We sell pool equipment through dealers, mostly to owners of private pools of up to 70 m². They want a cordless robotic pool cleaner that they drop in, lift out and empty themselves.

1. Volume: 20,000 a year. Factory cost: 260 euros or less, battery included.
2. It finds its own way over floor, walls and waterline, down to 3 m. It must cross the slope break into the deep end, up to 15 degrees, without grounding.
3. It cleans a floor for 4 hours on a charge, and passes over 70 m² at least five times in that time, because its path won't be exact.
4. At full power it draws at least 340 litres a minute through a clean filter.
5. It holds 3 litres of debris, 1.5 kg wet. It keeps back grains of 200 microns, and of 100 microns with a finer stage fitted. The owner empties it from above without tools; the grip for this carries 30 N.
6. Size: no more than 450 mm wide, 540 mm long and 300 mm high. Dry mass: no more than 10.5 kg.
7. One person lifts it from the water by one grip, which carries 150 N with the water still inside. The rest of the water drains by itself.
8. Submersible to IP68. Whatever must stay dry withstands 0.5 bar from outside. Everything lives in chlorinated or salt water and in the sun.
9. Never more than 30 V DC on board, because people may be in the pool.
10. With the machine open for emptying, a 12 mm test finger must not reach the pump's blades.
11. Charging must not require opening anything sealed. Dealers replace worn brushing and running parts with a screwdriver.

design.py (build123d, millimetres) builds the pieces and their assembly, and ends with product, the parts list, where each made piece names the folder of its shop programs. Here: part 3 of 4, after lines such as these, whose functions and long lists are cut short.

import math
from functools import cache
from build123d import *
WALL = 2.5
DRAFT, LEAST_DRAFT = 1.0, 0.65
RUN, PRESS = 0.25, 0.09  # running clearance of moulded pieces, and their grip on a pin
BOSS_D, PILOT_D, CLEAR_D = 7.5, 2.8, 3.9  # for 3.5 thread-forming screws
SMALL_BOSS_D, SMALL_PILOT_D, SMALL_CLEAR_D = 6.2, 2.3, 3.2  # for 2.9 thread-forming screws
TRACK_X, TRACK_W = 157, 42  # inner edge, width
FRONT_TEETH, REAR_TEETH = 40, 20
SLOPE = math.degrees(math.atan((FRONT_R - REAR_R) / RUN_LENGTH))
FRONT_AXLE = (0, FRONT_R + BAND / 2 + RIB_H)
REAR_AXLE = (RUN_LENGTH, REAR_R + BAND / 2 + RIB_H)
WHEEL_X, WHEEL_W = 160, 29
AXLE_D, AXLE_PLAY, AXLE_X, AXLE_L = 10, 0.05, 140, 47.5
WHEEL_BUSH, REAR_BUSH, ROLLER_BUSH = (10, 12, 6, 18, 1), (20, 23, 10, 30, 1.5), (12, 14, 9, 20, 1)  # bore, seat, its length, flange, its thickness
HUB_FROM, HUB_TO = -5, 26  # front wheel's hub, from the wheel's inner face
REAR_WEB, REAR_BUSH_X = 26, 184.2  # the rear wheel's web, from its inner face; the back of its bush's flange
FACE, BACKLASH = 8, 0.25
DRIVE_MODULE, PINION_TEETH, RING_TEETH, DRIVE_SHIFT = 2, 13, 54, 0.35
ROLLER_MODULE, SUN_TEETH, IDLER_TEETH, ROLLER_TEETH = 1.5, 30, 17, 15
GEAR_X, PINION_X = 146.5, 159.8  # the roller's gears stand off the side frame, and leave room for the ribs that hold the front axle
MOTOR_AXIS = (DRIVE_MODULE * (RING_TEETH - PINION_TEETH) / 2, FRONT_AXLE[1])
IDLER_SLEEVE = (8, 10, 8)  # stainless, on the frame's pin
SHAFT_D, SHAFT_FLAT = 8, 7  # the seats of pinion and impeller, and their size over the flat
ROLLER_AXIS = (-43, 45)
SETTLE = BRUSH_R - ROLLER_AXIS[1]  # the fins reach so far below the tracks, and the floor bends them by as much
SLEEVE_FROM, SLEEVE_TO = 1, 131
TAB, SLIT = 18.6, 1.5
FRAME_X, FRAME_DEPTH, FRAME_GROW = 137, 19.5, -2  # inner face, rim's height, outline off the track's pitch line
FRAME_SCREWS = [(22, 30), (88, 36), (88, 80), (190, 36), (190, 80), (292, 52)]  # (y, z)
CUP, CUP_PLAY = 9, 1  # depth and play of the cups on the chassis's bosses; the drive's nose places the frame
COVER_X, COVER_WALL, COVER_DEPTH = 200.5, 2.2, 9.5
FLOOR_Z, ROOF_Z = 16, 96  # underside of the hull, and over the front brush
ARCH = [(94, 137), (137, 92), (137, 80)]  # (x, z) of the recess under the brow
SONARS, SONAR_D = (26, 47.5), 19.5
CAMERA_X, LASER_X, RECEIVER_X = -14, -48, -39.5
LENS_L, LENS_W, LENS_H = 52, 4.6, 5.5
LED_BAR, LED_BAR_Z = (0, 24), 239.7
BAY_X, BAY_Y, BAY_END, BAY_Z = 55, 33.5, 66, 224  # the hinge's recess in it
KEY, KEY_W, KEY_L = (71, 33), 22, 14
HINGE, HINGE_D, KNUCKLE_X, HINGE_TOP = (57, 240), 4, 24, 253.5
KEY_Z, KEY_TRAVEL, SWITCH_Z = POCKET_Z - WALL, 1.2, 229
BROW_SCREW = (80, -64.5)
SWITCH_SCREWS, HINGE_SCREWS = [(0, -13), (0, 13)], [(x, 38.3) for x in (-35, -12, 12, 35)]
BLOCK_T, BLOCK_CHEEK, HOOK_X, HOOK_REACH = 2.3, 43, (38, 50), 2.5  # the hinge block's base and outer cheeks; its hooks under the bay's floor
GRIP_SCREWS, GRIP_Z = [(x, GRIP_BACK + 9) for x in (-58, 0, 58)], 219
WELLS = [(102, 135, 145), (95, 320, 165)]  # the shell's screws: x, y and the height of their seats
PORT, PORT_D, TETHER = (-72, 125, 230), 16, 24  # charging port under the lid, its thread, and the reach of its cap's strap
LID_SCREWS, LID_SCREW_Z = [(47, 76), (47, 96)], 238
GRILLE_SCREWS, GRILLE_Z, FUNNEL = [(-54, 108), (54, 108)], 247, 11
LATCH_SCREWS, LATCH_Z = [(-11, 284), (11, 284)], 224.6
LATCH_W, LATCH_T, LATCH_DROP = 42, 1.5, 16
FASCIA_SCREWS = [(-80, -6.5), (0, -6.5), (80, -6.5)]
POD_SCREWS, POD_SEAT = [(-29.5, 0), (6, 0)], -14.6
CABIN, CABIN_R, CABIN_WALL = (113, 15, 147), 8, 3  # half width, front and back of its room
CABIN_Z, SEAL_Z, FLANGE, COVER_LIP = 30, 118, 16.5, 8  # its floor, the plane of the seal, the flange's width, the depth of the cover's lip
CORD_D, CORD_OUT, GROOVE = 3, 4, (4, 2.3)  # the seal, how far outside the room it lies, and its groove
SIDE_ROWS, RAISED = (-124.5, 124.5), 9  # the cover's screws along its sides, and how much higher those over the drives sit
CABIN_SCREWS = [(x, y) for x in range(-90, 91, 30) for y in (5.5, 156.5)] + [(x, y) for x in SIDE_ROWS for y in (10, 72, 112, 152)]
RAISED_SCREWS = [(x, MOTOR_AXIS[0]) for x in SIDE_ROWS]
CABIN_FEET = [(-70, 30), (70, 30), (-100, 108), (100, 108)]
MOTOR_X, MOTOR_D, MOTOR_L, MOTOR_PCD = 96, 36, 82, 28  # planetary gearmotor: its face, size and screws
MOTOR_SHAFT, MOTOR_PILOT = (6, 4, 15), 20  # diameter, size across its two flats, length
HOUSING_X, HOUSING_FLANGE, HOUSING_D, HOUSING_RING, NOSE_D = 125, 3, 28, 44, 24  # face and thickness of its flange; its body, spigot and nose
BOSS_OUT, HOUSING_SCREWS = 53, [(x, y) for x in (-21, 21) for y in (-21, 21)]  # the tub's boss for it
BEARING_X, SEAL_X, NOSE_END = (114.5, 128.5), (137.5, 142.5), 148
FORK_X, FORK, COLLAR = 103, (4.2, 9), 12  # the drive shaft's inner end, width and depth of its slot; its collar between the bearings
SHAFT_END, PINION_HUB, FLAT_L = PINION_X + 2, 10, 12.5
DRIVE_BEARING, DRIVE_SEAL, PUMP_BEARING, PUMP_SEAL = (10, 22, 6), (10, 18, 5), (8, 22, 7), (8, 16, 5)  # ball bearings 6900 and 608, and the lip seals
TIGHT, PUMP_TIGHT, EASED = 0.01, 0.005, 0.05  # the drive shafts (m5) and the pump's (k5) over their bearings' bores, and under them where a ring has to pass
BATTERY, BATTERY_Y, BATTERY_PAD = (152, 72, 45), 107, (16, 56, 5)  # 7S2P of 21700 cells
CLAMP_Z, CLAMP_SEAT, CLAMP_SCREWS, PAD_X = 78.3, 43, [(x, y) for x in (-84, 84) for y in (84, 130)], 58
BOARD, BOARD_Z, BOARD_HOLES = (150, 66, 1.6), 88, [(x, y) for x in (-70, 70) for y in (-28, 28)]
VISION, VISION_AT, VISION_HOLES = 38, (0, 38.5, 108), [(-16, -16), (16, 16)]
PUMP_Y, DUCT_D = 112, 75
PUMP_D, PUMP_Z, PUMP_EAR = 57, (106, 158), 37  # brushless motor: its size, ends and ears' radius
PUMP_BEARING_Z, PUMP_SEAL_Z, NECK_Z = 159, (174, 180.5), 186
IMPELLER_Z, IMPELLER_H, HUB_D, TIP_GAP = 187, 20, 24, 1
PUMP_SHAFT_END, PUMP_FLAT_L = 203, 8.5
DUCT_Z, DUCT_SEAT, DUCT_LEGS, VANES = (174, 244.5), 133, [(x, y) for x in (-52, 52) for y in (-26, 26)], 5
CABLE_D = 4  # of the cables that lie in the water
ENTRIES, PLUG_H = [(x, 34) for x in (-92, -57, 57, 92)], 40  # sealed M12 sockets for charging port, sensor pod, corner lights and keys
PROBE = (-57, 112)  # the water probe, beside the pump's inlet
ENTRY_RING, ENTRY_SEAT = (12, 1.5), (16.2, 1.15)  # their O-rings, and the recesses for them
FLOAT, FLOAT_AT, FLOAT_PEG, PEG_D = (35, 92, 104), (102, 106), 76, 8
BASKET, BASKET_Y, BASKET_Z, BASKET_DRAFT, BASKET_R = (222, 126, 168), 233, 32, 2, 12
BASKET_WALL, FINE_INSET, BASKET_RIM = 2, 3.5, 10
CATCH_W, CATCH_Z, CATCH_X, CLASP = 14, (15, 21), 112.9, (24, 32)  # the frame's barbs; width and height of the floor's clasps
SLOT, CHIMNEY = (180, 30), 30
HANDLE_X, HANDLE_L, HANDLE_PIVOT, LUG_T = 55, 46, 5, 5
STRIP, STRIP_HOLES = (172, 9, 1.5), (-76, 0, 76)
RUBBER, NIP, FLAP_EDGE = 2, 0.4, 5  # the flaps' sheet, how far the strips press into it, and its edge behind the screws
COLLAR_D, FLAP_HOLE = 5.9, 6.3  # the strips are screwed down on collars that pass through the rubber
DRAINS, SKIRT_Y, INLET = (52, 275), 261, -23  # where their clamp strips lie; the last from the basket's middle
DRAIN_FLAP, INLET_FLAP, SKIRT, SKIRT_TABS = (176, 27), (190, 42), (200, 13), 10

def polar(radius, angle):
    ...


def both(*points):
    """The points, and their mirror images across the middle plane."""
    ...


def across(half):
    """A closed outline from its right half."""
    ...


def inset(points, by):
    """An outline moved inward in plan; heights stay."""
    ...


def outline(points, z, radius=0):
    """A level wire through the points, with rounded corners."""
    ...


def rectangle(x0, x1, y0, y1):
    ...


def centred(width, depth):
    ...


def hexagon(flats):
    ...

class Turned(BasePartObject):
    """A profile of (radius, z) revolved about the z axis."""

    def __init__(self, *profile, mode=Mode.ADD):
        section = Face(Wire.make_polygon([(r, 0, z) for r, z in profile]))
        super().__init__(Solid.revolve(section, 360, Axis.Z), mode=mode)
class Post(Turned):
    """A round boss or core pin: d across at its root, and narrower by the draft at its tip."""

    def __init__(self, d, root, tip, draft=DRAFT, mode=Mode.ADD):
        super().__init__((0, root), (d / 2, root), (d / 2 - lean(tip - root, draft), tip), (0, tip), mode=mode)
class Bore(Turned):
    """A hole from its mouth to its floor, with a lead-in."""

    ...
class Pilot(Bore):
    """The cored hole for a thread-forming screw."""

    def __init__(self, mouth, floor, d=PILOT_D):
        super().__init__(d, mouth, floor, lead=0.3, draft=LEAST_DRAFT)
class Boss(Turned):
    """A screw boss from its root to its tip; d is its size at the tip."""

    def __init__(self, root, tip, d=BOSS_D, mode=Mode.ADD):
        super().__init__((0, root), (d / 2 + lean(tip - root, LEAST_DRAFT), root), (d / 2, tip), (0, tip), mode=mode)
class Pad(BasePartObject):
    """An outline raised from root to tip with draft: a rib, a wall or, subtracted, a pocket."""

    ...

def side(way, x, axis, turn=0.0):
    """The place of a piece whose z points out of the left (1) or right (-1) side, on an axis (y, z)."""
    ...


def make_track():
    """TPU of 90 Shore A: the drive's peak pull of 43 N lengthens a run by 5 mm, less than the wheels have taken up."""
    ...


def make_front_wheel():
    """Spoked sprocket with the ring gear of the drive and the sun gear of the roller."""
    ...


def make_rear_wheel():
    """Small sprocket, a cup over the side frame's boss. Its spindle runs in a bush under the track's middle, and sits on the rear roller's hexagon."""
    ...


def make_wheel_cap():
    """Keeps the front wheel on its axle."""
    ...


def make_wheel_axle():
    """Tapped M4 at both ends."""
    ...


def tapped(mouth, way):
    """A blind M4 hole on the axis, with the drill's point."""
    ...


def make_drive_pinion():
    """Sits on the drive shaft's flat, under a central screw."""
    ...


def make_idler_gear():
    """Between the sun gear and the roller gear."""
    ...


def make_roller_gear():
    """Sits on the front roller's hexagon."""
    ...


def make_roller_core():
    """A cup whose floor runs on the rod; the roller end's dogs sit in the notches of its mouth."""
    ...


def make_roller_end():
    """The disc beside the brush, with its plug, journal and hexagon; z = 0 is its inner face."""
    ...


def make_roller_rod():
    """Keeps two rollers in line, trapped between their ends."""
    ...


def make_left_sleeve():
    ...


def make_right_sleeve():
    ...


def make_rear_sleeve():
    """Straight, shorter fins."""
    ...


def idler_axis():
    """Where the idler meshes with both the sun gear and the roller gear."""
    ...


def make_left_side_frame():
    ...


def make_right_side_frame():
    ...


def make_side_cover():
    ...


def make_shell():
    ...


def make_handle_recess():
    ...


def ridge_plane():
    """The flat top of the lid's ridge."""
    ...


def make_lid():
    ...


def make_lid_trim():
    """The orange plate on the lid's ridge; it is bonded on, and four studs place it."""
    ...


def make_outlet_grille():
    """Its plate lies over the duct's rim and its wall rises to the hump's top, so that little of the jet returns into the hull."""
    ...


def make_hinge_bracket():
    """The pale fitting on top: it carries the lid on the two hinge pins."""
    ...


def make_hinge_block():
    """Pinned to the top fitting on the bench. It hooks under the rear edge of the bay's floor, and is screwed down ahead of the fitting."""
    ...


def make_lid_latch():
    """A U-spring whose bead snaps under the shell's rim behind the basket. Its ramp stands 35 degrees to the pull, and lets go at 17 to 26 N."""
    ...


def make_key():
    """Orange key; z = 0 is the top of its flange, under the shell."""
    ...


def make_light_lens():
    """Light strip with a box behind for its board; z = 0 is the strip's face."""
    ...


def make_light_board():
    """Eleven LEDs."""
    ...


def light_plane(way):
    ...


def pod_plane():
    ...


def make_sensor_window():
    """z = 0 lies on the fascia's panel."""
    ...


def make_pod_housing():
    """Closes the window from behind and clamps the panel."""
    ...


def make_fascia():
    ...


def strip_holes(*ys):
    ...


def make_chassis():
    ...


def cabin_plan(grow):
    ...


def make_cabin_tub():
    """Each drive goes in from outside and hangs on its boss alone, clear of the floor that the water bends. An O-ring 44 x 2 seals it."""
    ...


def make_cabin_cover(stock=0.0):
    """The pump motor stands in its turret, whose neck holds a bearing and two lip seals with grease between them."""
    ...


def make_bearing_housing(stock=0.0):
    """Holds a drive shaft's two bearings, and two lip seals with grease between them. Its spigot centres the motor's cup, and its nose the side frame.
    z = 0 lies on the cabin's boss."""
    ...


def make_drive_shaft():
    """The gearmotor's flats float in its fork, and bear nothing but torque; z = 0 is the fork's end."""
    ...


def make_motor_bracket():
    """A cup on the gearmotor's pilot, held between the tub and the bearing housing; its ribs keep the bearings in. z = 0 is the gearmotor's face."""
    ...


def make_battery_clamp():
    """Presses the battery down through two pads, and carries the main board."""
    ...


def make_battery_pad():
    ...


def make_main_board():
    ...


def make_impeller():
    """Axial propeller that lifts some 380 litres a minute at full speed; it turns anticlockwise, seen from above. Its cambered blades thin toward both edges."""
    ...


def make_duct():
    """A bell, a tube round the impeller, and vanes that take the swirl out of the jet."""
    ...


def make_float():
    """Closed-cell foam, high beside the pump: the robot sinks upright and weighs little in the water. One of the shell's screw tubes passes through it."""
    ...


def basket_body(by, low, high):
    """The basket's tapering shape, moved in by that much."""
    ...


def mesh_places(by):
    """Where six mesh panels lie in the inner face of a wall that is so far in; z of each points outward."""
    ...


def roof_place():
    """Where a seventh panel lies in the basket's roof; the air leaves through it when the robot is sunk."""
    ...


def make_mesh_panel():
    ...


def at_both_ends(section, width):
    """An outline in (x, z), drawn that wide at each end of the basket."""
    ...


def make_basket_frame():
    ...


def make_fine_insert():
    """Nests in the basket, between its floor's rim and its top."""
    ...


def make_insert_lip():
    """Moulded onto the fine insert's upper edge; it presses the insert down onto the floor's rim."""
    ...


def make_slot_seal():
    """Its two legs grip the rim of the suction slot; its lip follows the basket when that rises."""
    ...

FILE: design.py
@cache
def basket_floor_blank():
    (width, depth, _), (slot_w, slot_l), t = BASKET, SLOT, BASKET_WALL
    with BuildPart() as floor:
        Pad(centred(width + 4, depth + 4), 0, t, BASKET_R + 2)
        for way in (1, -1):  # lips that keep the frame's long walls from bulging, and stock for the clasps
            Pad(rectangle(-95, 95, way * (depth / 2 + 0.2), way * (depth / 2 + 1.9)), t, t + 4)
            Pad(rectangle(way * (width / 2 + 0.3), way * (width / 2 + 4.7), -CLASP[0] / 2, CLASP[0] / 2), 0, CLASP[1], draft=LEAST_DRAFT)
        add(at_both_ends([(width / 2, CLASP[1] - 8), (width / 2 + 3, CLASP[1] + 0.5), (width / 2, CLASP[1] + 0.5)], CLASP[0] + 2), mode=Mode.SUBTRACT)
        with BuildPart():
            add(basket_body(t + 0.1, t, BASKET_RIM))
            Pad(centred(width - 4 * t - 1.6, depth - 4 * t - 1.6), BASKET_RIM, t, BASKET_R - 2 * t - 0.8, mode=Mode.SUBTRACT)
        Pad(centred(slot_w + 2 * t + 1, slot_l + 2 * t + 1), t, CHIMNEY, radius=6)
        with Locations(*strip_holes(INLET)):
            Boss(t, CHIMNEY, SMALL_BOSS_D)
            Pad(rectangle(-0.9, 0.9, 2, -INLET - slot_l / 2 - 1), t, CHIMNEY, draft=LEAST_DRAFT)
            Post(COLLAR_D, CHIMNEY, CHIMNEY + RUBBER - NIP)
            Pilot(CHIMNEY + RUBBER - NIP, CHIMNEY - 10, SMALL_PILOT_D)
            Post(3, 0, CHIMNEY - 12, draft=LEAST_DRAFT, mode=Mode.SUBTRACT)
        Pad(centred(slot_w + 1, slot_l + 1), 0, CHIMNEY, radius=4, mode=Mode.SUBTRACT)
    return floor.part


def clasp_rooms():
    """What is taken out of the stock at each end to leave a clasp with a window and a thumb lip."""
    x, (low, high) = BASKET[0] / 2 + 2.4, CATCH_Z
    reliefs = at_both_ends([(x, BASKET_WALL + 1), (x + 40, BASKET_WALL + 1), (x + 40, CLASP[1] - 2.6), (x + 1.7, CLASP[1] - 2.6), (x + 0.1, CLASP[1] - 7.4)], CLASP[0] + 2)
    eyes = at_both_ends(rectangle(x - 2.5, x + 1, low - 0.5, high + 0.15), CATCH_W + 1)
    return [relief + eye for relief, eye in zip(reliefs, eyes)]


def make_basket_floor():
    """Its clasps snap over the frame's barbs, and two thumbs spread them. Its chimney keeps the dirt from falling back."""
    with BuildPart() as floor:
        add(basket_floor_blank())
        add(clasp_rooms(), mode=Mode.SUBTRACT)
    return floor.part


@cache
def basket_handle_blank():
    """z = 0 is the plane of its pivots."""
    half, inner, outer, grip = HANDLE_PIVOT - 0.5, HANDLE_X - 2.2, HANDLE_X + 2.2, HANDLE_L - 14
    with BuildPart() as handle:
        for way in (1, -1):
            Pad(across([(inner, grip), (inner, -6), (outer, -6), (outer, HANDLE_L)]), 0, way * HANDLE_PIVOT)
        with BuildSketch(Plane.YZ):
            Circle(half)
            Polygon((0, -half), (grip - 2, -HANDLE_PIVOT), (HANDLE_L + 1, -HANDLE_PIVOT), (HANDLE_L + 1, HANDLE_PIVOT), (grip - 2, HANDLE_PIVOT), (0, half), align=None)
        extrude(amount=outer + 1, both=True, mode=Mode.INTERSECT)
        Pad(inset(rectangle(-outer, outer, grip, HANDLE_L), 2.4), -HANDLE_PIVOT, HANDLE_PIVOT - 2.4, radius=1.5, mode=Mode.SUBTRACT)
    return handle.part


def make_basket_handle():
    with BuildPart() as handle:
        add(basket_handle_blank())
        Cylinder((HINGE_D + RUN) / 2, 4 * HANDLE_X, rotation=(0, 90, 0), mode=Mode.SUBTRACT)
    return handle.part


def flap(width, reach):
    """A rubber sheet that is clamped along y = 0."""
    with BuildPart() as sheet:
        Pad(rectangle(-width / 2, width / 2, -FLAP_EDGE, reach), 0, RUBBER, radius=3, draft=0)
        with Locations(*strip_holes(0)):
            Bore(FLAP_HOLE, RUBBER, 0)
    return sheet.part


def make_inlet_flap():
    """The suction lifts it; it falls shut when the pump stops."""
    return flap(*INLET_FLAP)


def make_drain_flap():
    """The suction holds it shut; it lets the water out when the robot is lifted."""
    return flap(*DRAIN_FLAP)


def make_skirt():
    """A row of soft tabs behind the suction slot: they make the water come from ahead, with the dirt, and fold over what they meet in reverse."""
    (width, drop), edge, thick = SKIRT, FLAP_EDGE, 1.6
    with BuildPart() as skirt:
        Pad(rectangle(-width / 2, width / 2, -edge, edge + thick), RUBBER, 0, draft=0)
        with Locations((0, edge + thick / 2)), GridLocations(width / SKIRT_TABS, 0, SKIRT_TABS, 1):
            Pad(centred(width / SKIRT_TABS - SLIT, thick), 0, RUBBER - drop, draft=2)
        with Locations(*strip_holes(0)):
            Bore(FLAP_HOLE, RUBBER, 0)
    return skirt.part


def make_clamp_strip():
    with BuildPart() as strip:
        Pad(centred(*STRIP[:2]), 0, STRIP[2], radius=1.5, draft=0)
        with Locations(*strip_holes(0)):
            Bore(SMALL_CLEAR_D, STRIP[2], 0)
    return strip.part


def make_port_cap():
    """Keeps the charging port dry: its bead lies in the port's groove, a tab peels it off, and its strap is buttoned into the shell."""
    r = PORT_D / 2
    with BuildPart() as cap:
        Turned((0, 7), (r - 0.25, 7), (r - 0.25, 4.6), (r - 0.7, 4), (r - 0.25, 3.4), (r + 0.3, 2), (r + 2.2, 2), (r + 2, 9), (0, 9))
        Pad(rectangle(-5, 5, r + 0.8, r + 8), 2, 4, radius=1.5, draft=0)
        Pad(rectangle(-2, 2, -TETHER, -r - 0.8), 2, 3.2, draft=0)
        with Locations((0, -TETHER)):
            Turned((0, 3.2), (3, 3.2), (3, 2), (2.8, 0), (1.7, 0), (1.7, -WALL), (2.2, -WALL), (1, -WALL - 2.5), (0, -WALL - 2.5))
    return cap.part


# ================================================================ bought parts
def pan_screw(d, length, head, high, point):
    """A pan head with a cross recess; point is the length of the tip's cone."""
    with BuildPart() as screw:
        Turned((0, -length), (0.1 * d if point > 1 else d / 2 - point, -length), (d / 2, point - length), (d / 2, 0), (head / 2, 0),
               (head / 2, 0.55 * high), (head / 3, high), (0, high))
        with PolarLocations(0, 2, angular_range=180):
            Pad(centred(d, 0.22 * d), high, 0.45 * high, draft=5, mode=Mode.SUBTRACT)
    return screw.part


def plain_ring(bore, d, low, high):
    with BuildPart() as piece:
        Turned((bore / 2, low), (d / 2, low), (d / 2, high), (bore / 2, high))
    return piece.part


def bearing_rings(size, split):
    """A ball bearing's inner and outer ring, which part at that diameter"""
    bore, d, high = size
    with BuildPart() as inner:
        Turned((bore / 2 + 0.3, 0), (split / 2, 0), (split / 2, high), (bore / 2 + 0.3, high), (bore / 2, high - 0.3), (bore / 2, 0.3))
    return inner.part, plain_ring(split + 0.1, d, 0, high)


def dowel(length):
    with BuildPart() as pin:
        Post(HINGE_D, 0, length, draft=0)
        chamfer(edges().filter_by(GeomType.CIRCLE), 0.4)
    return pin.part


def flanged_bush(bore, seat, length, flange, thick):
    """z = 0 is the back of its flange."""
    with BuildPart() as bush:
        Turned((bore / 2 + 0.03, -thick), (flange / 2, -thick), (flange / 2, 0), (seat / 2 + 0.045, 0), (seat / 2 + 0.045, length), (bore / 2 + 0.03, length))
    return bush.part


def lip_seal(size):
    """The lip faces the water, at +z."""
    bore, outer, high = size[0] / 2, size[1] / 2 + 0.15, size[2]
    with BuildPart() as seal:
        Turned((bore + 0.3, 0), (outer, 0), (outer, high), (outer - 1.2, high), (outer - 1.2, 1.4), (bore + 1.6, 1.4), (bore + 1.4, high - 0.6),
               (bore + 0.3, high - 0.6), (bore - 0.2, high - 1.5))
    return seal.part


def o_ring(bore, cord):
    with BuildPart() as ring:
        Torus((bore + cord) / 2, cord / 2)
    return ring.part


def make_cabin_seal():
    path = outline(cabin_plan(CORD_OUT), 0, CABIN_R + CORD_OUT)
    with BuildPart() as cord:
        with BuildSketch(Plane(path @ 0, z_dir=path % 0)):
            Circle(CORD_D / 2)
        sweep(path=path)
    return cord.part


def make_panel_socket():
    """M12x1 at both ends, potted behind its pins; z = 0 is the back of its flange."""
    with BuildPart() as socket:
        Turned((0, -10), (6, -10), (6, 10), (4.3, 10), (4.3, 3), (0, 3))
        Pad(hexagon(19), 0, 2.5, draft=0)
    return socket.part


def make_water_probe():
    """Two stainless pins, potted in an M12x1 body; z = 0 is the back of its flange."""
    with BuildPart() as probe:
        Turned((0, -10), (6, -10), (6, 5), (5, 6), (0, 6))
        Pad(hexagon(19), 0, 2.5, draft=0)
        with Locations(*both((3, 0))):
            Post(2, 6, 10, draft=0)
    return probe.part


def make_plug():
    """Moulded onto its cable; its nut draws its own seal onto the socket. z = 0 is the back of the socket's flange."""
    with BuildPart() as plug:
        Turned((6, 3), (7.3, 3), (7.3, 14), (6.5, 15), (6.5, 29), (3.5, PLUG_H), (0, PLUG_H), (0, 3.5), (4.2, 3.5), (4.2, 10), (6, 10))
    return plug.part


def make_grommet():
    """z = 0 is the outer face of its wall."""
    bore = CABLE_D / 2
    with BuildPart() as grommet:
        Turned((bore, -1.5), (9.5, -1.5), (9.5, 0), (8.05, 0), (8.05, 2), (9.5, 2), (8.5, 3.5), (bore, 3.5))
    return grommet.part


def make_gearmotor():
    """Planetary gearbox, brushed motor and encoder cap; z = 0 is its face."""
    r = MOTOR_D / 2
    with BuildPart() as motor:
        Turned((0, -MOTOR_L), (r - 3, -MOTOR_L), (r - 2, 12 - MOTOR_L), (r, 12 - MOTOR_L), (r, -33), (r - 0.6, -32.5), (r, -32), (r, 0), (MOTOR_PILOT / 2, 0),
               (MOTOR_PILOT / 2, 2), (0, 2))
        Bore(MOTOR_SHAFT[0] + 0.06, 2, -12)
        with PolarLocations(MOTOR_PCD / 2, 4, 45):
            Bore(3, 0, -6)
    return motor.part


def make_gearmotor_shaft():
    d, flat, length = MOTOR_SHAFT
    with BuildPart() as shaft:
        Turned((0, -12), (d / 2 - 0.01, -12), (d / 2 - 0.01, length - 0.4), (d / 2 - 0.4, length), (0, length))
        with PolarLocations(0, 2, 90):
            Pad(rectangle(flat / 2, d, -d, d), length, 4, draft=0, mode=Mode.SUBTRACT)
    return shaft.part


def make_pump_motor():
    (low, high), r = PUMP_Z, PUMP_D / 2
    with BuildPart() as motor:
        Turned((0, low), (r, low), (r, high - 2), (r - 2, high), (0, high))
        with BuildSketch(Plane.XY.offset(low)):
            SlotCenterToCenter(2 * PUMP_EAR, 12)
            with Locations(*both((PUMP_EAR, 0))):
                Circle(CLEAR_D / 2, mode=Mode.SUBTRACT)
        extrude(amount=3)
        Bore(SHAFT_D + 2.06, high, low + 4)
    return motor.part

def make_pump_shaft():
    """The bearing is pressed against its shoulder on the bench; a fitting sleeve takes the seals over the flat."""
    r, seat, eased, top = SHAFT_D / 2, (SHAFT_D + PUMP_TIGHT) / 2, (SHAFT_D - EASED) / 2, PUMP_BEARING_Z + PUMP_BEARING[2]
    with BuildPart() as shaft:
        Turned((0, PUMP_Z[0] + 4), (r + 1, PUMP_Z[0] + 4), (r + 1, PUMP_BEARING_Z), (seat, PUMP_BEARING_Z), (seat, top), (eased, top), (eased, PUMP_SHAFT_END - 0.5),
               (r - 0.5, PUMP_SHAFT_END), (0, PUMP_SHAFT_END))
        Pad(rectangle(SHAFT_FLAT - r, r + 1, -r, r), PUMP_SHAFT_END, PUMP_SHAFT_END - PUMP_FLAT_L, draft=0, mode=Mode.SUBTRACT)
        add(tapped(PUMP_SHAFT_END, -1), mode=Mode.SUBTRACT)
    return shaft.part


def make_battery():
    with BuildPart() as pack:
        Box(*BATTERY, align=(Align.CENTER, Align.CENTER, Align.MIN))
        fillet(edges().filter_by(Axis.Y), 9)
    return pack.part


def make_vision_module():
    """A board with its heat sink below; z = 0 lies on the bosses."""
    with BuildPart() as module:
        Pad(centred(VISION, VISION), -1.6, 0, radius=2, draft=0)
        Pad(centred(22, 22), -4.5, -1.6, draft=0)
        with GridLocations(4.2, 0, 6, 1):
            Pad(centred(1, 22), -11, -4.5, draft=0)
        with Locations(*VISION_HOLES):
            Bore(SMALL_CLEAR_D, 0, -1.6)
    return module.part


def make_camera():
    """z = 0 lies on the back of the window."""
    with BuildPart() as camera:
        Pad(centred(12, 12), -7, 0, draft=0)
        Turned((0, 0), (4.55, 0), (4.55, WALL - 0.8), (3.4, WALL - 0.8), (3.1, WALL - 1.2), (1.8, WALL - 0.9), (0, WALL - 0.8))
    return camera.part


def make_laser():
    """Emitter and receiver in one case; z = 0 lies on the back of the window, behind the emitter."""
    apart = RECEIVER_X - LASER_X
    with BuildPart() as laser:
        Pad(rectangle(-4, apart + 4, -4, 4), -12, 0, radius=2, draft=0)
        for x, face in ((0, WALL - 0.3), (apart, WALL - 0.8)):
            with Locations((x, 0)):
                Turned((0, 0), (2.55, 0), (2.55, face), (1.5, face), (1.5, face - 0.5), (0, face - 0.5))
    return laser.part


def make_sonar():
    with BuildPart() as sonar:
        Turned((0, -10), (SONAR_D / 2, -10), (SONAR_D / 2, WALL - 0.5), (SONAR_D / 2 - 0.5, WALL), (0, WALL))
    return sonar.part


def make_potting():
    """Resin behind a light strip's board."""
    with BuildPart() as resin:
        Pad(centred(LENS_L + 1.36, 6.96), -LENS_H - 7, -LENS_H - 4.5, radius=0.5)
    return resin.part


def make_switch():
    """Sealed push switch; z = 0 lies on the shell's bosses."""
    top = KEY_Z - 1.2 - KEY_TRAVEL - SWITCH_Z
    with BuildPart() as switch:
        with BuildSketch():
            SlotCenterToCenter(2 * SWITCH_SCREWS[1][1], 8, rotation=90)
            with Locations(*SWITCH_SCREWS):
                Circle(SMALL_CLEAR_D / 2, mode=Mode.SUBTRACT)
        extrude(amount=-2)
        Pad(centred(12, 14), -12, top, radius=2, draft=0)
        Bore(4.1, top, -4)
    return switch.part


def make_switch_plunger():
    with BuildPart() as plunger:
        Turned((0, -2), (2, -2), (2, KEY_Z + 2.6 - SWITCH_Z), (1.6, KEY_Z + 3 - SWITCH_Z), (0, KEY_Z + 3 - SWITCH_Z))
    return plunger.part


def make_charging_port():
    """Two gold-plated pins in a sealed M16 socket with a groove for the cap; z = 0 is the back of its flange."""
    r = PORT_D / 2
    with BuildPart() as port:
        Turned((0, -15), (4, -15), (4, -11), (r, -11), (r, 0), (r + 2.5, 0), (r + 2.5, 2), (r, 2), (r, 3.3), (r - 0.5, 4), (r, 4.7), (r, 7), (5.5, 7), (5.5, 0.5), (0, 0.5))
        with Locations(*both((2, 0))):
            Post(1.5, 0.5, 5.5, draft=0)
    return port.part


# ================================================================ where everything goes
def meshed(axis, turn, teeth, other, other_teeth):
    """The turn of a gear on the other axis whose teeth lie in the gaps of this one."""
    line = math.degrees(math.atan2(other[1] - axis[1], other[0] - axis[0]))
    return line + 180 + ((line - turn) * teeth + 180) / other_teeth


def at(points, z, over=False):
    """Places on one level; over: upside down."""
    return [Pos(x, y, z) * Rot(0, 180 * over, 0) for x, y in points]


def within(places, inner):
    return [a * b for a in places for b in inner]


def sides(x, axis, turn=0.0):
    return [side(way, x, axis, turn) for way in (1, -1)]


def around(points, middle):
    return [(middle[0] + x, middle[1] + y) for x, y in points]


if __name__ == "__main__":
    IDLER_AXIS = idler_axis()
    IDLER_TURN = meshed(FRONT_AXLE, -SLOPE, SUN_TEETH, IDLER_AXIS, IDLER_TEETH)
    ROLLER_TURN = meshed(IDLER_AXIS, IDLER_TURN, IDLER_TEETH, ROLLER_AXIS, ROLLER_TEETH)
    PINION_TURN = (4 * 360 - SLOPE * RING_TEETH) / PINION_TEETH
    THRUST_X = GEAR_X - 0.3  # the faces on which gears and rear wheels bear
    IDLER_END = THRUST_X + IDLER_SLEEVE[2]
    COVER_Z, CLAMPED = SEAL_Z + CABIN_WALL, RUBBER - NIP
    LID_OPEN, BASKET_LIFT = 100, 230

    base = Pos(0, 0, SETTLE)
    pump, basket, pod = Pos(0, PUMP_Y), Pos(0, BASKET_Y, BASKET_Z), pod_plane().location
    lights = [light_plane(1).location, light_plane(-1).location, Pos(*LED_BAR, LED_BAR_Z)]
    rollers = [(ROLLER_AXIS, ROLLER_TURN), (REAR_AXLE, -SLOPE)]
    handle = basket * Pos(0, 0, BASKET[2] + HANDLE_PIVOT)
    inlet = basket * Pos(0, INLET, CHIMNEY)
    port = Pos(*PORT)

    SEATS = {  # the screws by size and use, each where its head bears
        "Screw 3.5x13": {
            "feet": at(CABIN_FEET, FLOOR_Z, over=True),
            "housing": within(sides(HOUSING_X + HOUSING_FLANGE, MOTOR_AXIS), at(HOUSING_SCREWS, 0)),
            "clamp": at(CLAMP_SCREWS, CLAMP_SEAT + WALL),
            "pump": at(around(both((PUMP_EAR, 0)), (0, PUMP_Y)), PUMP_Z[0], over=True),
            "cabin": at(CABIN_SCREWS, COVER_Z) + at(RAISED_SCREWS, COVER_Z + RAISED),
            "duct": at(around(DUCT_LEGS, (0, PUMP_Y)), DUCT_SEAT + WALL),
            "fascia": at(FASCIA_SCREWS, ROOF_Z + WALL),
            "grip": at(GRIP_SCREWS, GRIP_Z - 3, over=True),
            "shell": [Pos(x, y, seat + WALL) for x, y, seat in both(*WELLS)],
            "frame": [side(way, FRAME_X + CUP + WALL, place) for way in (1, -1) for place in FRAME_SCREWS],
            "roller gear": sides(GEAR_X + FACE + 2, ROLLER_AXIS),
            "rear wheel": sides(GEAR_X + FACE + 3, REAR_AXLE),
            "idler": sides(IDLER_END + 1, IDLER_AXIS)},
        "Screw 2.9x9.5": {
            "strip": at(strip_holes(*DRAINS, SKIRT_Y), FLOOR_Z - CLAMPED - STRIP[2], over=True),
            "board": at(around(BOARD_HOLES, (0, BATTERY_Y)), BOARD_Z + BOARD[2]),
            "vision": at(around(VISION_HOLES, VISION_AT), VISION_AT[2] - 1.6, over=True),
            "pod": within([pod], at(POD_SCREWS, POD_SEAT - 2, over=True)),
            "switch": within(at(both(KEY), SWITCH_Z - 2), at(SWITCH_SCREWS, 0, over=True)),
            "hinge": at(HINGE_SCREWS, BAY_Z + BLOCK_T),
            "brow": at(both(BROW_SCREW), ARCH[0][1], over=True),
            "inlet": within([inlet], at(strip_holes(0), CLAMPED + STRIP[2])),
            "lid": at(both(*LID_SCREWS), LID_SCREW_Z - 2.2, over=True) + at(GRILLE_SCREWS, GRILLE_Z - 2, over=True) + at(LATCH_SCREWS, LATCH_Z - LATCH_T, over=True)},
        "Screw M4x12": {  # these and the M3 screws go in with threadlocker
            "axle": [place * Rot(0, 180, 0) for place in sides(FRAME_X, FRONT_AXLE)],
            "pinion": sides(SHAFT_END + WALL, MOTOR_AXIS),
            "cap": sides(AXLE_X + AXLE_L + WALL, FRONT_AXLE),
            "impeller": [pump * Pos(0, 0, PUMP_SHAFT_END + WALL)]},
        "Screw M3x6": {
            "motor": within(sides(MOTOR_X + WALL, MOTOR_AXIS), at([polar(MOTOR_PCD / 2, 45 + 90 * k) for k in range(4)], 0))}}

    def seats(size):
        return [place for places in SEATS[size].values() for place in places]

    def screws(use, half=None):
        """The names of the screws of one use; half: 1 for the left ones, 2 for the right."""
        size = next(size for size in SEATS if use in SEATS[size])
        first = 1 + sum(len(SEATS[size][other]) for other in list(SEATS[size])[:list(SEATS[size]).index(use)])
        names = [f"{size}-{first + k}" for k in range(len(SEATS[size][use]))]
        return [name for name, place in zip(names, SEATS[size][use]) if half in (None, 1 if place.position.X > 0 else 2)]

    track, side_cover_, front_wheel, rear_wheel, cap, axle = (
        make_track(), make_side_cover(), make_front_wheel(), make_rear_wheel(), make_wheel_cap(), make_wheel_axle())
    pinion, idler, roller_gear, core, end, rod, rear_sleeve = (
        make_drive_pinion(), make_idler_gear(), make_roller_gear(), make_roller_core(), make_roller_end(), make_roller_rod(), make_rear_sleeve())
    bracket, housing, shaft, foam, key, lens, light_board = (
        make_motor_bracket(), make_bearing_housing(), make_drive_shaft(), make_float(), make_key(), make_light_lens(), make_light_board())
    mesh, drain_flap, strip, pad = make_mesh_panel(), make_drain_flap(), make_clamp_strip(), make_battery_pad()
    gearmotor, gearmotor_shaft, switch, plunger, sonar, potting = (
        make_gearmotor(), make_gearmotor_shaft(), make_switch(), make_switch_plunger(), make_sonar(), make_potting())
    wheel_bush, rear_bush, roller_bush = (flanged_bush(*size) for size in (WHEEL_BUSH, REAR_BUSH, ROLLER_BUSH))
    pump_seal, drive_seal, housing_ring = lip_seal(PUMP_SEAL), lip_seal(DRIVE_SEAL), o_ring(HOUSING_RING, 2)
    entry_socket, entry_ring, plug, nut = make_panel_socket(), o_ring(*ENTRY_RING), make_plug(), plain_ring(12, 17, 0, 4)
    (pump_inner, pump_outer), (drive_inner, drive_outer) = bearing_rings(PUMP_BEARING, 12.5), bearing_rings(DRIVE_BEARING, 13.8)
    idler_sleeve = plain_ring(*IDLER_SLEEVE[:2], 0, IDLER_SLEEVE[2])
    washer, hinge_pin, handle_pin = plain_ring(4.3, 12, 0, 1), dowel(24), dowel(10)
    screw_35, screw_29 = pan_screw(3.5, 13, 6.6, 2.9, 2.8), pan_screw(2.9, 9.5, 5.5, 2.4, 2.3)
    screw_m4, screw_m3 = pan_screw(4, 12, 8, 3.1, 0.48), pan_screw(3, 6, 5.6, 2.4, 0.36)
    bearings, seals = ([side(way, x, MOTOR_AXIS) for way in (1, -1) for x in places] for places in (BEARING_X, SEAL_X))
    inboard = [Rot(0, 180, 0)]

    assembly = Compound(children=[
        base * make_chassis(),  # Chassis-1
        base * make_fascia(),  # Fascia-1
        base * make_shell(),  # Shell-1
        base * make_handle_recess(),  # Handle recess-1
        base * make_lid(),  # Lid-1
        base * ridge_plane().location * make_lid_trim(),  # Lid trim-1
        base * make_outlet_grille(),  # Outlet grille-1
        base * make_lid_latch(),  # Lid latch-1
        base * make_hinge_bracket(),  # Hinge bracket-1
        base * make_hinge_block(),  # Hinge block-1
        *[base * place * hinge_pin for place in sides(BLOCK_CHEEK - 24, HINGE)],  # Hinge pin
        *[base * place * key for place in at(both(KEY), KEY_Z)],  # Key
        *[base * place * switch for place in at(both(KEY), SWITCH_Z)],  # Switch
        *[base * place * plunger for place in at(both(KEY), SWITCH_Z)],  # Switch plunger
        *[base * place * lens for place in lights],  # Light lens
        *[base * place * Pos(0, 0, -LENS_H - 4.5) * light_board for place in lights],  # Light board
        *[base * place * potting for place in lights],  # Potting
        base * port * make_charging_port(),  # Charging port-1
        base * port * plain_ring(PORT_D, PORT_D + 5, -WALL - 4, -WALL),  # Port nut-1
        base * port * make_port_cap(),  # Port cap-1
        base * pod * make_sensor_window(),  # Sensor window-1
        base * pod * make_pod_housing(),  # Pod housing-1
        base * pod * Pos(CAMERA_X, 0, -26) * make_grommet(),  # Grommet-1
        base * pod * Pos(CAMERA_X, 0) * make_camera(),  # Camera-1
        base * pod * Pos(LASER_X, 0) * make_laser(),  # Laser-1
        *[base * pod * Pos(x, 0) * sonar for x in SONARS],  # Sonar
        base * side(1, FRAME_X, (0, 0)) * make_left_side_frame(),  # Left side frame-1
        base * side(-1, FRAME_X, (0, 0)) * make_right_side_frame(),  # Right side frame-1
        *[base * place * track for place in sides(TRACK_X, FRONT_AXLE, -SLOPE)],  # Track
        *[base * place * side_cover_ for place in sides(COVER_X, FRONT_AXLE, -SLOPE)],  # Side cover
        *[base * place * front_wheel for place in sides(WHEEL_X, FRONT_AXLE, -SLOPE)],  # Front wheel
        *[base * place * rear_wheel for place in sides(WHEEL_X, REAR_AXLE, -SLOPE)],  # Rear wheel
        *[base * place * axle for place in sides(AXLE_X, FRONT_AXLE)],  # Wheel axle
        *[base * place * wheel_bush for place in within(sides(WHEEL_X, FRONT_AXLE), [Pos(0, 0, HUB_FROM), Pos(0, 0, HUB_TO) * Rot(0, 180, 0)])],  # Wheel bush
        *[base * place * rear_bush for place in within(sides(REAR_BUSH_X, REAR_AXLE), inboard)],  # Rear bush
        *[base * place * roller_bush for axis, _ in rollers for place in within(sides(THRUST_X - ROLLER_BUSH[4], axis), inboard)],  # Roller bush
        *[base * place * cap for place in sides(AXLE_X + AXLE_L, FRONT_AXLE)],  # Wheel cap
        *[base * place * pinion for place in sides(PINION_X, MOTOR_AXIS, PINION_TURN)],  # Drive pinion
        *[base * place * idler for place in sides(GEAR_X, IDLER_AXIS, IDLER_TURN)],  # Idler gear
        *[base * place * idler_sleeve for place in sides(THRUST_X, IDLER_AXIS)],  # Idler sleeve
        *[base * place * washer for place in sides(IDLER_END, IDLER_AXIS)],  # Idler washer
        *[base * place * roller_gear for place in sides(GEAR_X, ROLLER_AXIS, ROLLER_TURN)],  # Roller gear
        *[base * place * core for axis, turn in rollers for place in sides(0, axis, turn)],  # Roller core
        *[base * place * end for axis, turn in rollers for place in sides(SLEEVE_TO, axis, turn)],  # Roller end
        *[base * side(1, 0, axis) * rod for axis, _ in rollers],  # Roller rod
        base * side(1, 0, ROLLER_AXIS, ROLLER_TURN) * make_left_sleeve(),  # Left sleeve-1
        base * side(-1, 0, ROLLER_AXIS, ROLLER_TURN) * make_right_sleeve(),  # Right sleeve-1
        *[base * place * rear_sleeve for place in sides(0, REAR_AXLE, -SLOPE)],  # Rear sleeve
        base * make_cabin_tub(),  # Cabin tub-1
        base * Pos(0, 0, SEAL_Z - GROOVE[1] / 2) * make_cabin_seal(),  # Cabin seal-1
        base * make_cabin_cover(),  # Cabin cover-1
        *[base * place * bracket for place in sides(MOTOR_X, MOTOR_AXIS)],  # Motor bracket
        *[base * place * gearmotor for place in sides(MOTOR_X, MOTOR_AXIS)],  # Gearmotor
        *[base * place * gearmotor_shaft for place in sides(MOTOR_X, MOTOR_AXIS, PINION_TURN)],  # Gearmotor shaft
        *[base * place * shaft for place in sides(FORK_X, MOTOR_AXIS, PINION_TURN)],  # Drive shaft
        *[base * place * housing for place in sides(HOUSING_X, MOTOR_AXIS)],  # Bearing housing
        *[base * place * housing_ring for place in sides(HOUSING_X - 0.78, MOTOR_AXIS)],  # Housing O-ring
        *[base * place * drive_inner for place in bearings],  # Drive bearing inner ring
        *[base * place * drive_outer for place in bearings],  # Drive bearing outer ring
        *[base * place * drive_seal for place in seals],  # Drive seal
        base * pump * Pos(0, 0, PUMP_BEARING_Z) * pump_inner,  # Bearing inner ring-1
        base * pump * Pos(0, 0, PUMP_BEARING_Z) * pump_outer,  # Bearing outer ring-1
        *[base * pump * Pos(0, 0, z) * pump_seal for z in PUMP_SEAL_Z],  # Lip seal
        base * Pos(0, BATTERY_Y, CABIN_Z) * make_battery(),  # Battery-1
        *[base * place * pad for place in at(both((PAD_X, BATTERY_Y)), CLAMP_Z - BATTERY_PAD[2])],  # Battery pad
        base * make_battery_clamp(),  # Battery clamp-1
        base * Pos(0, BATTERY_Y, BOARD_Z) * make_main_board(),  # Main board-1
        base * Pos(*VISION_AT) * make_vision_module(),  # Vision module-1
        base * Pos(*ENTRIES[0], COVER_Z) * entry_socket,  # Power socket-1
        *[base * place * entry_socket for place in at(ENTRIES[1:], COVER_Z)],  # Panel socket
        base * Pos(*PROBE, COVER_Z) * make_water_probe(),  # Water probe-1
        *[base * place * entry_ring for place in at([*ENTRIES, PROBE], COVER_Z - ENTRY_SEAT[1] / 2)],  # Socket O-ring
        *[base * place * nut for place in at([*ENTRIES, PROBE], SEAL_Z - 4)],  # Socket nut
        base * Pos(*ENTRIES[0], COVER_Z) * plug,  # Power plug-1
        *[base * place * plug for place in at(ENTRIES[1:], COVER_Z)],  # Plug
        base * pump * make_pump_motor(),  # Pump motor-1
        base * pump * make_pump_shaft(),  # Pump shaft-1
        base * pump * Pos(0, 0, IMPELLER_Z) * make_impeller(),  # Impeller-1
        base * pump * make_duct(),  # Duct-1
        *[base * place * foam for place in at(both(FLOAT_AT), COVER_Z)],  # Float
        base * basket * make_basket_frame(),  # Basket frame-1
        *[base * basket * place * mesh for place in mesh_places(0)],  # Coarse mesh
        base * basket * make_fine_insert(),  # Fine insert-1
        base * basket * make_insert_lip(),  # Insert lip-1
        base * basket * make_slot_seal(),  # Slot seal-1
        *[base * basket * place * mesh for place in [*mesh_places(FINE_INSET), roof_place()]],  # Fine mesh
        base * basket * make_basket_floor(),  # Basket floor-1
        base * inlet * make_inlet_flap(),  # Inlet flap-1
        base * handle * make_basket_handle(),  # Basket handle-1
        *[base * handle * place * handle_pin for place in sides(HANDLE_X - 2.4, (0, 0))],  # Handle pin
        *[base * Pos(0, y, FLOOR_Z - RUBBER) * drain_flap for y in DRAINS],  # Drain flap
        base * Pos(0, SKIRT_Y, FLOOR_Z - RUBBER) * make_skirt(),  # Skirt-1
        *[base * place * strip for place in [*(Pos(0, y, FLOOR_Z - CLAMPED - STRIP[2]) for y in (*DRAINS, SKIRT_Y)), inlet * Pos(0, 0, CLAMPED)]],  # Clamp strip
        *[base * place * screw_35 for place in seats("Screw 3.5x13")],  # Screw 3.5x13
        *[base * place * screw_29 for place in seats("Screw 2.9x9.5")],  # Screw 2.9x9.5
        *[base * place * screw_m4 for place in seats("Screw M4x12")],  # Screw M4x12
        *[base * place * screw_m3 for place in seats("Screw M3x6")],  # Screw M3x6
    ])

    HANDS = ((1, "left", 1), (2, "right", -1))  # the copy's number, the side, the way out along x
    UP, DOWN, FRONT, BACK = [0, 0, 1], [0, 0, -1], [0, -1, 0], [0, 1, 0]
    SLATE, CHARCOAL, ORANGE, WHITE = "#3a424c plastic", "#2e3238 plastic", "#e0781e plastic", "#e8e6e0 plastic"
    STEEL, ACETAL = "stainless steel", "acetal (POM)"
    MADE = {
        "Chassis": ("ASA", "#4a5058 plastic"), "Fascia": ("ASA", SLATE), "Shell": ("ASA", "#a4abb5 paint"), "Handle recess": ("PC-ABS", ORANGE),
        "Lid": ("ASA", "#55575a plastic"), "Lid trim": ("ASA", ORANGE), "Outlet grille": ("ASA", CHARCOAL), "Lid latch": (ACETAL, CHARCOAL),
        "Hinge bracket": ("PBT-GF30", "#b8bcc2 plastic"), "Hinge block": ("PBT-GF30", CHARCOAL), "Key": (ACETAL, ORANGE), "Light lens": ("PC", "#f2f2ee plastic"),
        "Light board": ("FR4", "white plastic"), "Port cap": ("silicone", "black rubber"), "Sensor window": ("PC", "#23262b plastic"), "Pod housing": ("PC", CHARCOAL),
        "Left side frame": ("ASA", SLATE), "Right side frame": ("ASA", SLATE), "Track": ("TPU", "#a4a5a7 rubber"), "Side cover": ("ASA", "#85888d plastic"),
        "Front wheel": (ACETAL, "#6c7076 plastic"), "Rear wheel": (ACETAL, "#6c7076 plastic"), "Wheel axle": ("stainless steel 316", STEEL),
        "Wheel cap": (ACETAL, CHARCOAL), "Drive pinion": (ACETAL, WHITE), "Idler gear": (ACETAL, WHITE), "Roller gear": (ACETAL, WHITE),
        "Roller core": ("ABS", CHARCOAL), "Roller end": (ACETAL, CHARCOAL), "Roller rod": ("stainless steel 316", STEEL),
        "Left sleeve": ("TPE", "#8e9094 rubber"), "Right sleeve": ("TPE", "#8e9094 rubber"), "Rear sleeve": ("TPE", "#8e9094 rubber"),
        "Cabin tub": ("PC-ABS", CHARCOAL), "Cabin cover": ("PC-ABS", CHARCOAL), "Motor bracket": ("PBT-GF30", "black plastic"),
        "Drive shaft": ("stainless steel 316", STEEL), "Bearing housing": (ACETAL, WHITE), "Battery pad": ("foam", "black foam"),
        "Battery clamp": ("PC-ABS", "#6c7076 plastic"), "Main board": ("FR4", "green plastic"), "Impeller": ("PBT-GF30", "black plastic"),
        "Duct": ("ABS", CHARCOAL), "Float": ("foam", "white foam"), "Basket frame": ("PP", "#6c7076 plastic"), "Fine insert": ("PP", "#85888d plastic"),
        "Basket floor": ("PP", "#6c7076 plastic"), "Basket handle": ("PP", ORANGE), "Inlet flap": ("silicone", "#c8cacc rubber"),
        "Insert lip": ("TPE", "#8e9094 rubber"), "Slot seal": ("silicone", "#c8cacc rubber"),
        "Drain flap": ("silicone", "#c8cacc rubber"), "Skirt": ("silicone", "#8e9094 rubber"), "Clamp strip": ("stainless steel 316", STEEL)}
    GEARMOTOR = "DC gear motor 36 mm, 24 V 12 W, 35:1, 126 rpm, shaft with two flats, with Hall encoder"
    PUMP_MOTOR = "brushless motor 57 mm, 24 V 70 W, 2800 rpm, three leads"
    SWITCH = "push switch IP68, 30 V 0.1 A, with return spring and potted lead"
    SIGNAL, POWER = "M12x1 A-coded, 8 pins, IP68, 30 V 2 A a pin", "M12x1 T-coded, 4 pins, IP68, 63 V 12 A a pin"  # neither enters the other

    def thread(male, d, pitch, start, stop):
        return {"male": male, "d": d, "pitch": pitch, "from": list(start), "to": list(stop)}

    def unit(name, material, finish, grams, *threads):
        return {"bought": name, "material": material, "finish": finish, "grams": grams, **({"threads": list(threads)} if threads else {})}

    pieces = {name: {"folder": name.lower().replace(" ", "_"), "material": material, "finish": finish} for name, (material, finish) in MADE.items()}
    pieces["Lid latch"]["flexible"] = True
    pieces["Wheel axle"]["threads"] = [thread(False, 4, 0.7, (0, 0, 0), (0, 0, 11)), thread(False, 4, 0.7, (0, 0, AXLE_L), (0, 0, AXLE_L - 11))]
    pieces["Drive shaft"]["threads"] = [thread(False, 4, 0.7, (0, 0, SHAFT_END - FORK_X), (0, 0, SHAFT_END - FORK_X - 11))]
    pieces |= {
        "Coarse mesh": {"folder": "mesh_panel", "material": "fabric", "finish": "#d8d8d4 fabric"},  # polyester, 180 micron
        "Fine mesh": {"folder": "mesh_panel", "material": "fabric", "finish": "white fabric"},  # polyester, 80 micron
        "Gearmotor": unit(GEARMOTOR, "steel", "zinc steel", 390, *(thread(False, 3, 0.5, (*p, 0), (*p, -6)) for p in (polar(MOTOR_PCD / 2, 45 + 90 * k) for k in range(4)))),
        "Gearmotor shaft": unit(GEARMOTOR, "steel", "steel", 7),
        "Pump motor": unit(PUMP_MOTOR, "steel", "black paint", 640),
        "Pump shaft": unit(PUMP_MOTOR, "stainless steel 316", STEEL, 47, thread(False, 4, 0.7, (0, 0, PUMP_SHAFT_END), (0, 0, PUMP_SHAFT_END - 11))),
        "Battery": unit("lithium-ion pack 7S2P 21700, 25.2 V 8 Ah, with protection board and thermistor", "PVC", "#2f62b8 plastic", 1100),
        "Vision module": unit("vision processor board 38 x 38, 0.5 TFLOPS, 5 V 2.5 W, with heat sink", "FR4", "black plastic", 22),
        "Camera": unit("sealed camera module, 60 degrees, 5 V 0.4 W", "glass", "#2a3566 plastic", 3),
        "Laser": unit("sealed laser range module, class 1, 5 V 0.1 W", "PC", "#3a2f5a plastic", 3),
        "Sonar": unit("potted underwater sonar 19.5 mm, 5 V 0.1 W", "epoxy", "#303338 plastic", 8),
        "Switch": unit(SWITCH, "PA6", "black plastic", 5), "Switch plunger": unit(SWITCH, ACETAL, "white plastic", 0.3),
        "Charging port": unit("two-pin charging socket M16x1, IP68, 30 V 5 A, with moulded lead", "PA6", "black plastic", 8, thread(True, PORT_D, 1, (0, 0, 0), (0, 0, -11))),
        "Port nut": unit("knurled ring nut M16x1", "stainless steel 316", STEEL, 4.5, thread(False, PORT_D, 1, (0, 0, -WALL), (0, 0, -WALL - 4))),
        "Water probe": unit("water probe M12x1, two stainless electrodes, IP68, 3.3 V, with leads", "PA6", "black plastic", 6, thread(True, 12, 1, (0, 0, 0), (0, 0, -10))),
        **{name: unit(f"panel socket {kind}, with leads", "stainless steel 316", STEEL, 14, thread(True, 12, 1, (0, 0, 0), (0, 0, -10)), thread(True, 12, 1, (0, 0, 2.5), (0, 0, 10)))
           for name, kind in (("Panel socket", SIGNAL), ("Power socket", POWER))},
        **{name: unit(f"moulded cable plug {kind}", "TPU", f"{colour} plastic", 12, thread(False, 12, 1, (0, 0, 3), (0, 0, 10)))
           for name, kind, colour in (("Plug", SIGNAL, "black"), ("Power plug", POWER, "red"))},
        "Socket nut": unit("knurled ring nut M12x1", "stainless steel 316", STEEL, 3.5, thread(False, 12, 1, (0, 0, 0), (0, 0, 4))),
        "Grommet": unit("split grommet for a 16 mm hole and a 4 mm cable", "rubber EPDM", "black rubber", 1.3),
        "Hinge pin": unit("knurled pin 4x24 A4", "stainless steel 316", STEEL, 2.4),
        "Handle pin": unit("knurled pin 4x10 A4", "stainless steel 316", STEEL, 1),
        "Potting": unit("polyurethane potting resin", "resin", "black plastic", 1),
        "Cabin seal": unit("O-ring 230 x 3 EPDM", "rubber EPDM", "black rubber", 6),
        "Lip seal": unit("lip seal 8x16x5 FKM, stainless spring", "rubber FKM", "brown rubber", 1.2),
        "Drive seal": unit("lip seal 10x18x5 FKM, stainless spring", "rubber FKM", "brown rubber", 1.4),
        "Rear bush": unit("flanged plain bearing 20x23x11.5, UHMW-PE", "HDPE", "#44474b plastic", 1.6),
        "Roller bush": unit("flanged plain bearing 12x14x10, UHMW-PE", "HDPE", "#44474b plastic", 0.55),
        "Idler sleeve": unit("spacer sleeve 8x10x8 A4", "stainless steel 316", STEEL, 1.8),
        "Wheel bush": unit("flanged plain bearing 10x12x7", ACETAL, "#44474b plastic", 0.6),
        "Idler washer": unit("large washer ISO 7093 M4 A4", "stainless steel 316", STEEL, 0.8),
        "Housing O-ring": {"bought": "ORING 44x2", "material": "rubber EPDM"}, "Socket O-ring": {"bought": "ORING 12x1.5", "material": "rubber EPDM"},
        "Bearing inner ring": {"bought": "BEARING 608"}, "Bearing outer ring": {"bought": "BEARING 608"},
        "Drive bearing inner ring": {"bought": "BEARING 6900"}, "Drive bearing outer ring": {"bought": "BEARING 6900"},
        **{name: {"bought": size, "material": "stainless steel 316", "finish": STEEL} for name, size in (
            ("Screw 3.5x13", "TAPPING 3.5x13"), ("Screw 2.9x9.5", "TAPPING 2.9x9.5"), ("Screw M4x12", "ISO7045 M4x12"), ("Screw M3x6", "ISO7045 M3x6"))}}

    def copies(name, *numbers):
        return [f"{name}-{k}" for k in numbers]

    def put(names, way=None, travel=30):
        return {"put": [names] if isinstance(names, str) else names, **({"from": list(way), "travel": travel} if way else {})}

    def group(name, *steps):
        return {"group": name, "steps": list(steps)}

    def placed(*point):
        """A point of the robot, with z from the floor."""
        return list((base * Pos(*point)).position)

    def hinge(name, on, point, axis=(1, 0, 0), **more):
        return {"name": name, "type": "hinge", "on": on, "moves": name, "at": placed(*point), "axis": list(axis), **more}

    FOUR, FIVE, SIX = range(1, 5), range(1, 6), range(1, 7)
    bodies = {
        "frame": ["Chassis-1"],
        "impeller": ["Impeller-1", "Pump shaft-1", "Bearing inner ring-1", *screws("impeller")],
        "lid": ["Lid-1", "Lid trim-1", "Outlet grille-1", "Lid latch-1", "Hinge bracket-1", *copies("Hinge pin", 1, 2), *screws("lid")],
        "basket": ["Basket frame-1", "Fine insert-1", "Insert lip-1", "Basket floor-1", "Inlet flap-1", "Clamp strip-4", *copies("Handle pin", 1, 2),
                   *copies("Coarse mesh", *SIX), *copies("Fine mesh", *SIX, 7), *screws("inlet")],
        "basket handle": ["Basket handle-1"]}
    joins = [
        ["Lid trim-1", "Lid-1", "glue"], *([f"Battery pad-{k}", "Battery clamp-1", "glue"] for k in (1, 2)),
        ["Slot seal-1", "Chassis-1", "press"], ["Insert lip-1", "Fine insert-1", "overmould"],
        ["Basket floor-1", "Basket frame-1", "snap"], ["Port cap-1", "Charging port-1", "press"], ["Port cap-1", "Shell-1", "snap"], ["Fine mesh-7", "Basket frame-1", "overmould"],
        ["Grommet-1", "Pod housing-1", "snap"], ["Bearing inner ring-1", "Pump shaft-1", "press"],
        *([name, "Sensor window-1", "glue"] for name in ("Camera-1", "Laser-1", "Sonar-1", "Sonar-2")),
        *([f"Lip seal-{k}", "Cabin cover-1", "press"] for k in (1, 2)),
        *([f"Coarse mesh-{k}", "Basket frame-1", "overmould"] for k in SIX), *([f"Fine mesh-{k}", "Fine insert-1", "overmould"] for k in SIX),
        *([f"Roller end-{k}", f"Roller core-{k}", "press"] for k in FOUR),  # a push fit: dogs drive, and the side frames keep the two together
        *([f"Light lens-{k}", wall, "glue"] for k, wall in ((1, "Fascia-1"), (2, "Fascia-1"), (3, "Shell-1"))),
        *([f"Potting-{k}", f"{name}-{k}", "glue"] for k in (1, 2, 3) for name in ("Light lens", "Light board"))]

    joints = [
        hinge("impeller", "frame", (0, PUMP_Y, IMPELLER_Z), UP),
        hinge("lid", "frame", (0, *HINGE), range=[0, LID_OPEN], holds_by=["Lid latch-1", "Shell-1"]),
        {"name": "basket", "type": "slide", "on": "frame", "moves": "basket", "at": placed(0, BASKET_Y, BASKET_Z), "axis": UP, "range": [0, BASKET_LIFT],
         "comes_out": True, "holds_by": "hand", "after": {"lid": LID_OPEN}},  # under water the lid's posts keep it down
        hinge("basket handle", "basket", tuple(handle.position), range=[0, 180], holds_by="hand", after={"lid": LID_OPEN})]
    stops = [{"joint": "lid", "at": 0, "between": ["Lid-1", "Shell-1"]}, {"joint": "lid", "at": LID_OPEN, "between": ["Hinge bracket-1", "Hinge block-1"]},
             {"joint": "basket", "at": 0, "between": ["Basket floor-1", "Chassis-1"]},
             *({"joint": "basket handle", "at": angle, "between": ["Basket handle-1", "Basket frame-1"]} for angle in (0, 180))]
    couples, drives = [], [{"joint": "impeller", "by": ["Pump motor-1", "Pump shaft-1"], "rated": 0.23, "peak": 0.35, "speed": 2800 * 6}]
    motors, rolls, gears = [], [], []  # the steps of each side: in the cabin, on the bench and outside the frame
    for k, hand, way in HANDS:
        out, inward, frame = [way, 0, 0], [-way, 0, 0], f"{hand.title()} side frame-1"
        bushes, inner, outer, lips = (copies(name, 2 * k - 1, 2 * k) for name in ("Wheel bush", "Drive bearing inner ring", "Drive bearing outer ring", "Drive seal"))
        frame_bushes = [*copies("Roller bush", k, k + 2), f"Rear bush-{k}"]
        bodies |= {
            f"{hand} wheel": [f"Front wheel-{k}", *bushes],
            f"{hand} pinion": [*(f"{name}-{k}" for name in ("Drive pinion", "Drive shaft", "Gearmotor shaft")), *inner, *screws("pinion", k)],
            f"{hand} idler": [f"Idler gear-{k}"],
            f"{hand} brush": [f"Roller gear-{k}", f"Roller core-{k}", f"Roller end-{k}", f"{hand.title()} sleeve-1", *screws("roller gear", k)] + ["Roller rod-1"] * (k == 1),  # the rods run free in both rollers
            f"{hand} rear wheel": [f"Rear wheel-{k}", f"Roller core-{k + 2}", f"Roller end-{k + 2}", f"Rear sleeve-{k}", *screws("rear wheel", k)] + ["Roller rod-2"] * (k == 1),
            f"{hand} key": [f"Key-{k}", f"Switch plunger-{k}"]}
        joins += [[f"Side cover-{k}", frame, "snap"], *([name, f"Front wheel-{k}", "press"] for name in bushes), [f"Key-{k}", f"Switch plunger-{k}", "press"],
                  *([name, frame, "press"] for name in frame_bushes), *([name, f"Bearing housing-{k}", "press"] for name in lips),
                  *([name, f"Drive shaft-{k}", "press"] for name in inner), [f"Hinge pin-{k}", "Hinge bracket-1", "press"],
                  [f"Handle pin-{k}", "Basket frame-1", "press"], [f"Float-{k}", "Cabin cover-1", "press"]]
        joints += [hinge(f"{hand} {name}", "frame", (way * x, *axis)) for name, x, axis in (
            ("wheel", WHEEL_X, FRONT_AXLE), ("pinion", BEARING_X[1], MOTOR_AXIS), ("idler", GEAR_X, IDLER_AXIS), ("brush", FRAME_X, ROLLER_AXIS), ("rear wheel", GEAR_X, REAR_AXLE))]
        joints += [{"name": f"{hand} key", "type": "slide", "on": "frame", "moves": f"{hand} key", "at": placed(way * KEY[0], KEY[1], KEY_Z), "axis": DOWN,
                    "range": [0, KEY_TRAVEL], "holds_by": [f"Switch plunger-{k}", f"Switch-{k}"]}]
        stops += [{"joint": f"{hand} key", "at": 0, "between": [f"Key-{k}", "Shell-1"]}, {"joint": f"{hand} key", "at": KEY_TRAVEL, "between": [f"Key-{k}", f"Switch-{k}"]}]
        couples += [
            {"follows": f"{hand} pinion", "drive": f"{hand} wheel", "ratio": RING_TEETH / PINION_TEETH, "between": [f"Drive pinion-{k}", f"Front wheel-{k}"]},
            {"follows": f"{hand} idler", "drive": f"{hand} wheel", "ratio": -SUN_TEETH / IDLER_TEETH, "between": [f"Idler gear-{k}", f"Front wheel-{k}"]},
            {"follows": f"{hand} brush", "drive": f"{hand} idler", "ratio": -IDLER_TEETH / ROLLER_TEETH, "between": [f"Roller gear-{k}", f"Idler gear-{k}"]},
            {"follows": f"{hand} rear wheel", "drive": f"{hand} wheel", "between": [f"Rear wheel-{k}", f"Front wheel-{k}"], "belt": f"Track-{k}", "ratio": FRONT_TEETH / REAR_TEETH}]
        drives += [{"joint": f"{hand} wheel", "by": [f"Gearmotor-{k}", f"Gearmotor shaft-{k}"], "rated": 1.5, "peak": 3, "speed": 180}]
        motors += [
            group(f"{hand} motor", put([f"Gearmotor-{k}", f"Gearmotor shaft-{k}"]), put(f"Motor bracket-{k}", out), put(screws("motor", k), out)),
            put(f"@{hand} motor", out, 120),
            group(f"{hand} shaft", put(f"Drive shaft-{k}"), put([inner[0], outer[0]], inward), put([inner[1], outer[1]], out, 40)),
            group(f"{hand} housing", put(f"Bearing housing-{k}"), put(f"@{hand} shaft", inward, 60), *(put(name, out) for name in lips), put(f"Housing O-ring-{k}", inward)),
            put(f"@{hand} housing", out, 40), put(screws("housing", k), out, 50)]
        for n, sleeve_name in ((k, f"{hand.title()} sleeve-1"), (k + 2, f"Rear sleeve-{k}")):
            joins += [[sleeve_name, f"Roller core-{n}", "press"]]
            rolls += [group(f"roller {n}", put(f"Roller core-{n}"), put(sleeve_name, inward, 140), put(f"Roller end-{n}", out))]
        rolls += [group(f"{hand} frame", put(frame), *(put(name, out, 60) for name in frame_bushes), put(f"Wheel axle-{k}", out), put(screws("axle", k), inward))]
        gears += [
            put(f"Roller gear-{k}", out, 60), put(f"Idler sleeve-{k}", out), put(f"Idler gear-{k}", out, 60), put(f"Idler washer-{k}", out, 50), put(f"Drive pinion-{k}", out, 50),
            put(f"Rear wheel-{k}", out, 60), put([name for use in ("roller gear", "idler", "pinion", "rear wheel") for name in screws(use, k)], out, 60),
            group(f"{hand} sprocket", put(f"Front wheel-{k}"), put(bushes[0], inward), put(bushes[1], out)),
            put(f"@{hand} sprocket", out, 60), put(f"Wheel cap-{k}", out), put(screws("cap", k), out), put(f"Track-{k}", out, 60), put(f"Side cover-{k}", out, 40)]

    ahead, behind = list(pod_plane().z_dir), list(-pod_plane().z_dir)
    facing = [place.z_axis.direction for place in lights]
    order = [
        put("Chassis-1"), put("Slot seal-1", UP), put([*copies("Drain flap", 1, 2), "Skirt-1"], DOWN), put(copies("Clamp strip", 1, 2, 3), DOWN), put(screws("strip"), DOWN),
        group("pump", put(["Pump motor-1", "Pump shaft-1"]), put(["Bearing inner ring-1", "Bearing outer ring-1"], UP, 50)),
        group("cover", put("Cabin cover-1"), put("Lip seal-1", DOWN, 80), put("@pump", DOWN, 110), put("Lip seal-2", UP), put(copies("Socket O-ring", *FIVE), UP),
              put(["Power socket-1", *copies("Panel socket", 1, 2, 3), "Water probe-1"], UP), put(copies("Socket nut", *FIVE), DOWN),
              put("Vision module-1", DOWN), put(screws("pump") + screws("vision"), DOWN)),
        group("clamp", put("Battery clamp-1"), put(copies("Battery pad", 1, 2), DOWN, 40)),
        group("cabin", put("Cabin tub-1"), *motors, put("Battery-1", UP, 100), put("@clamp", UP, 90), put(screws("clamp"), UP, 100),
              put("Main board-1", UP, 50), put(screws("board"), UP, 50), put("Cabin seal-1", UP), put("@cover", UP, 40), put(screws("cabin"), UP),
              put("Impeller-1", UP), put(screws("impeller"), UP), put("Duct-1", UP, 90), put(screws("duct"), UP, 130), put(copies("Float", 1, 2), UP, 40)),
        put("@cabin", UP, 180), put(screws("feet"), DOWN),
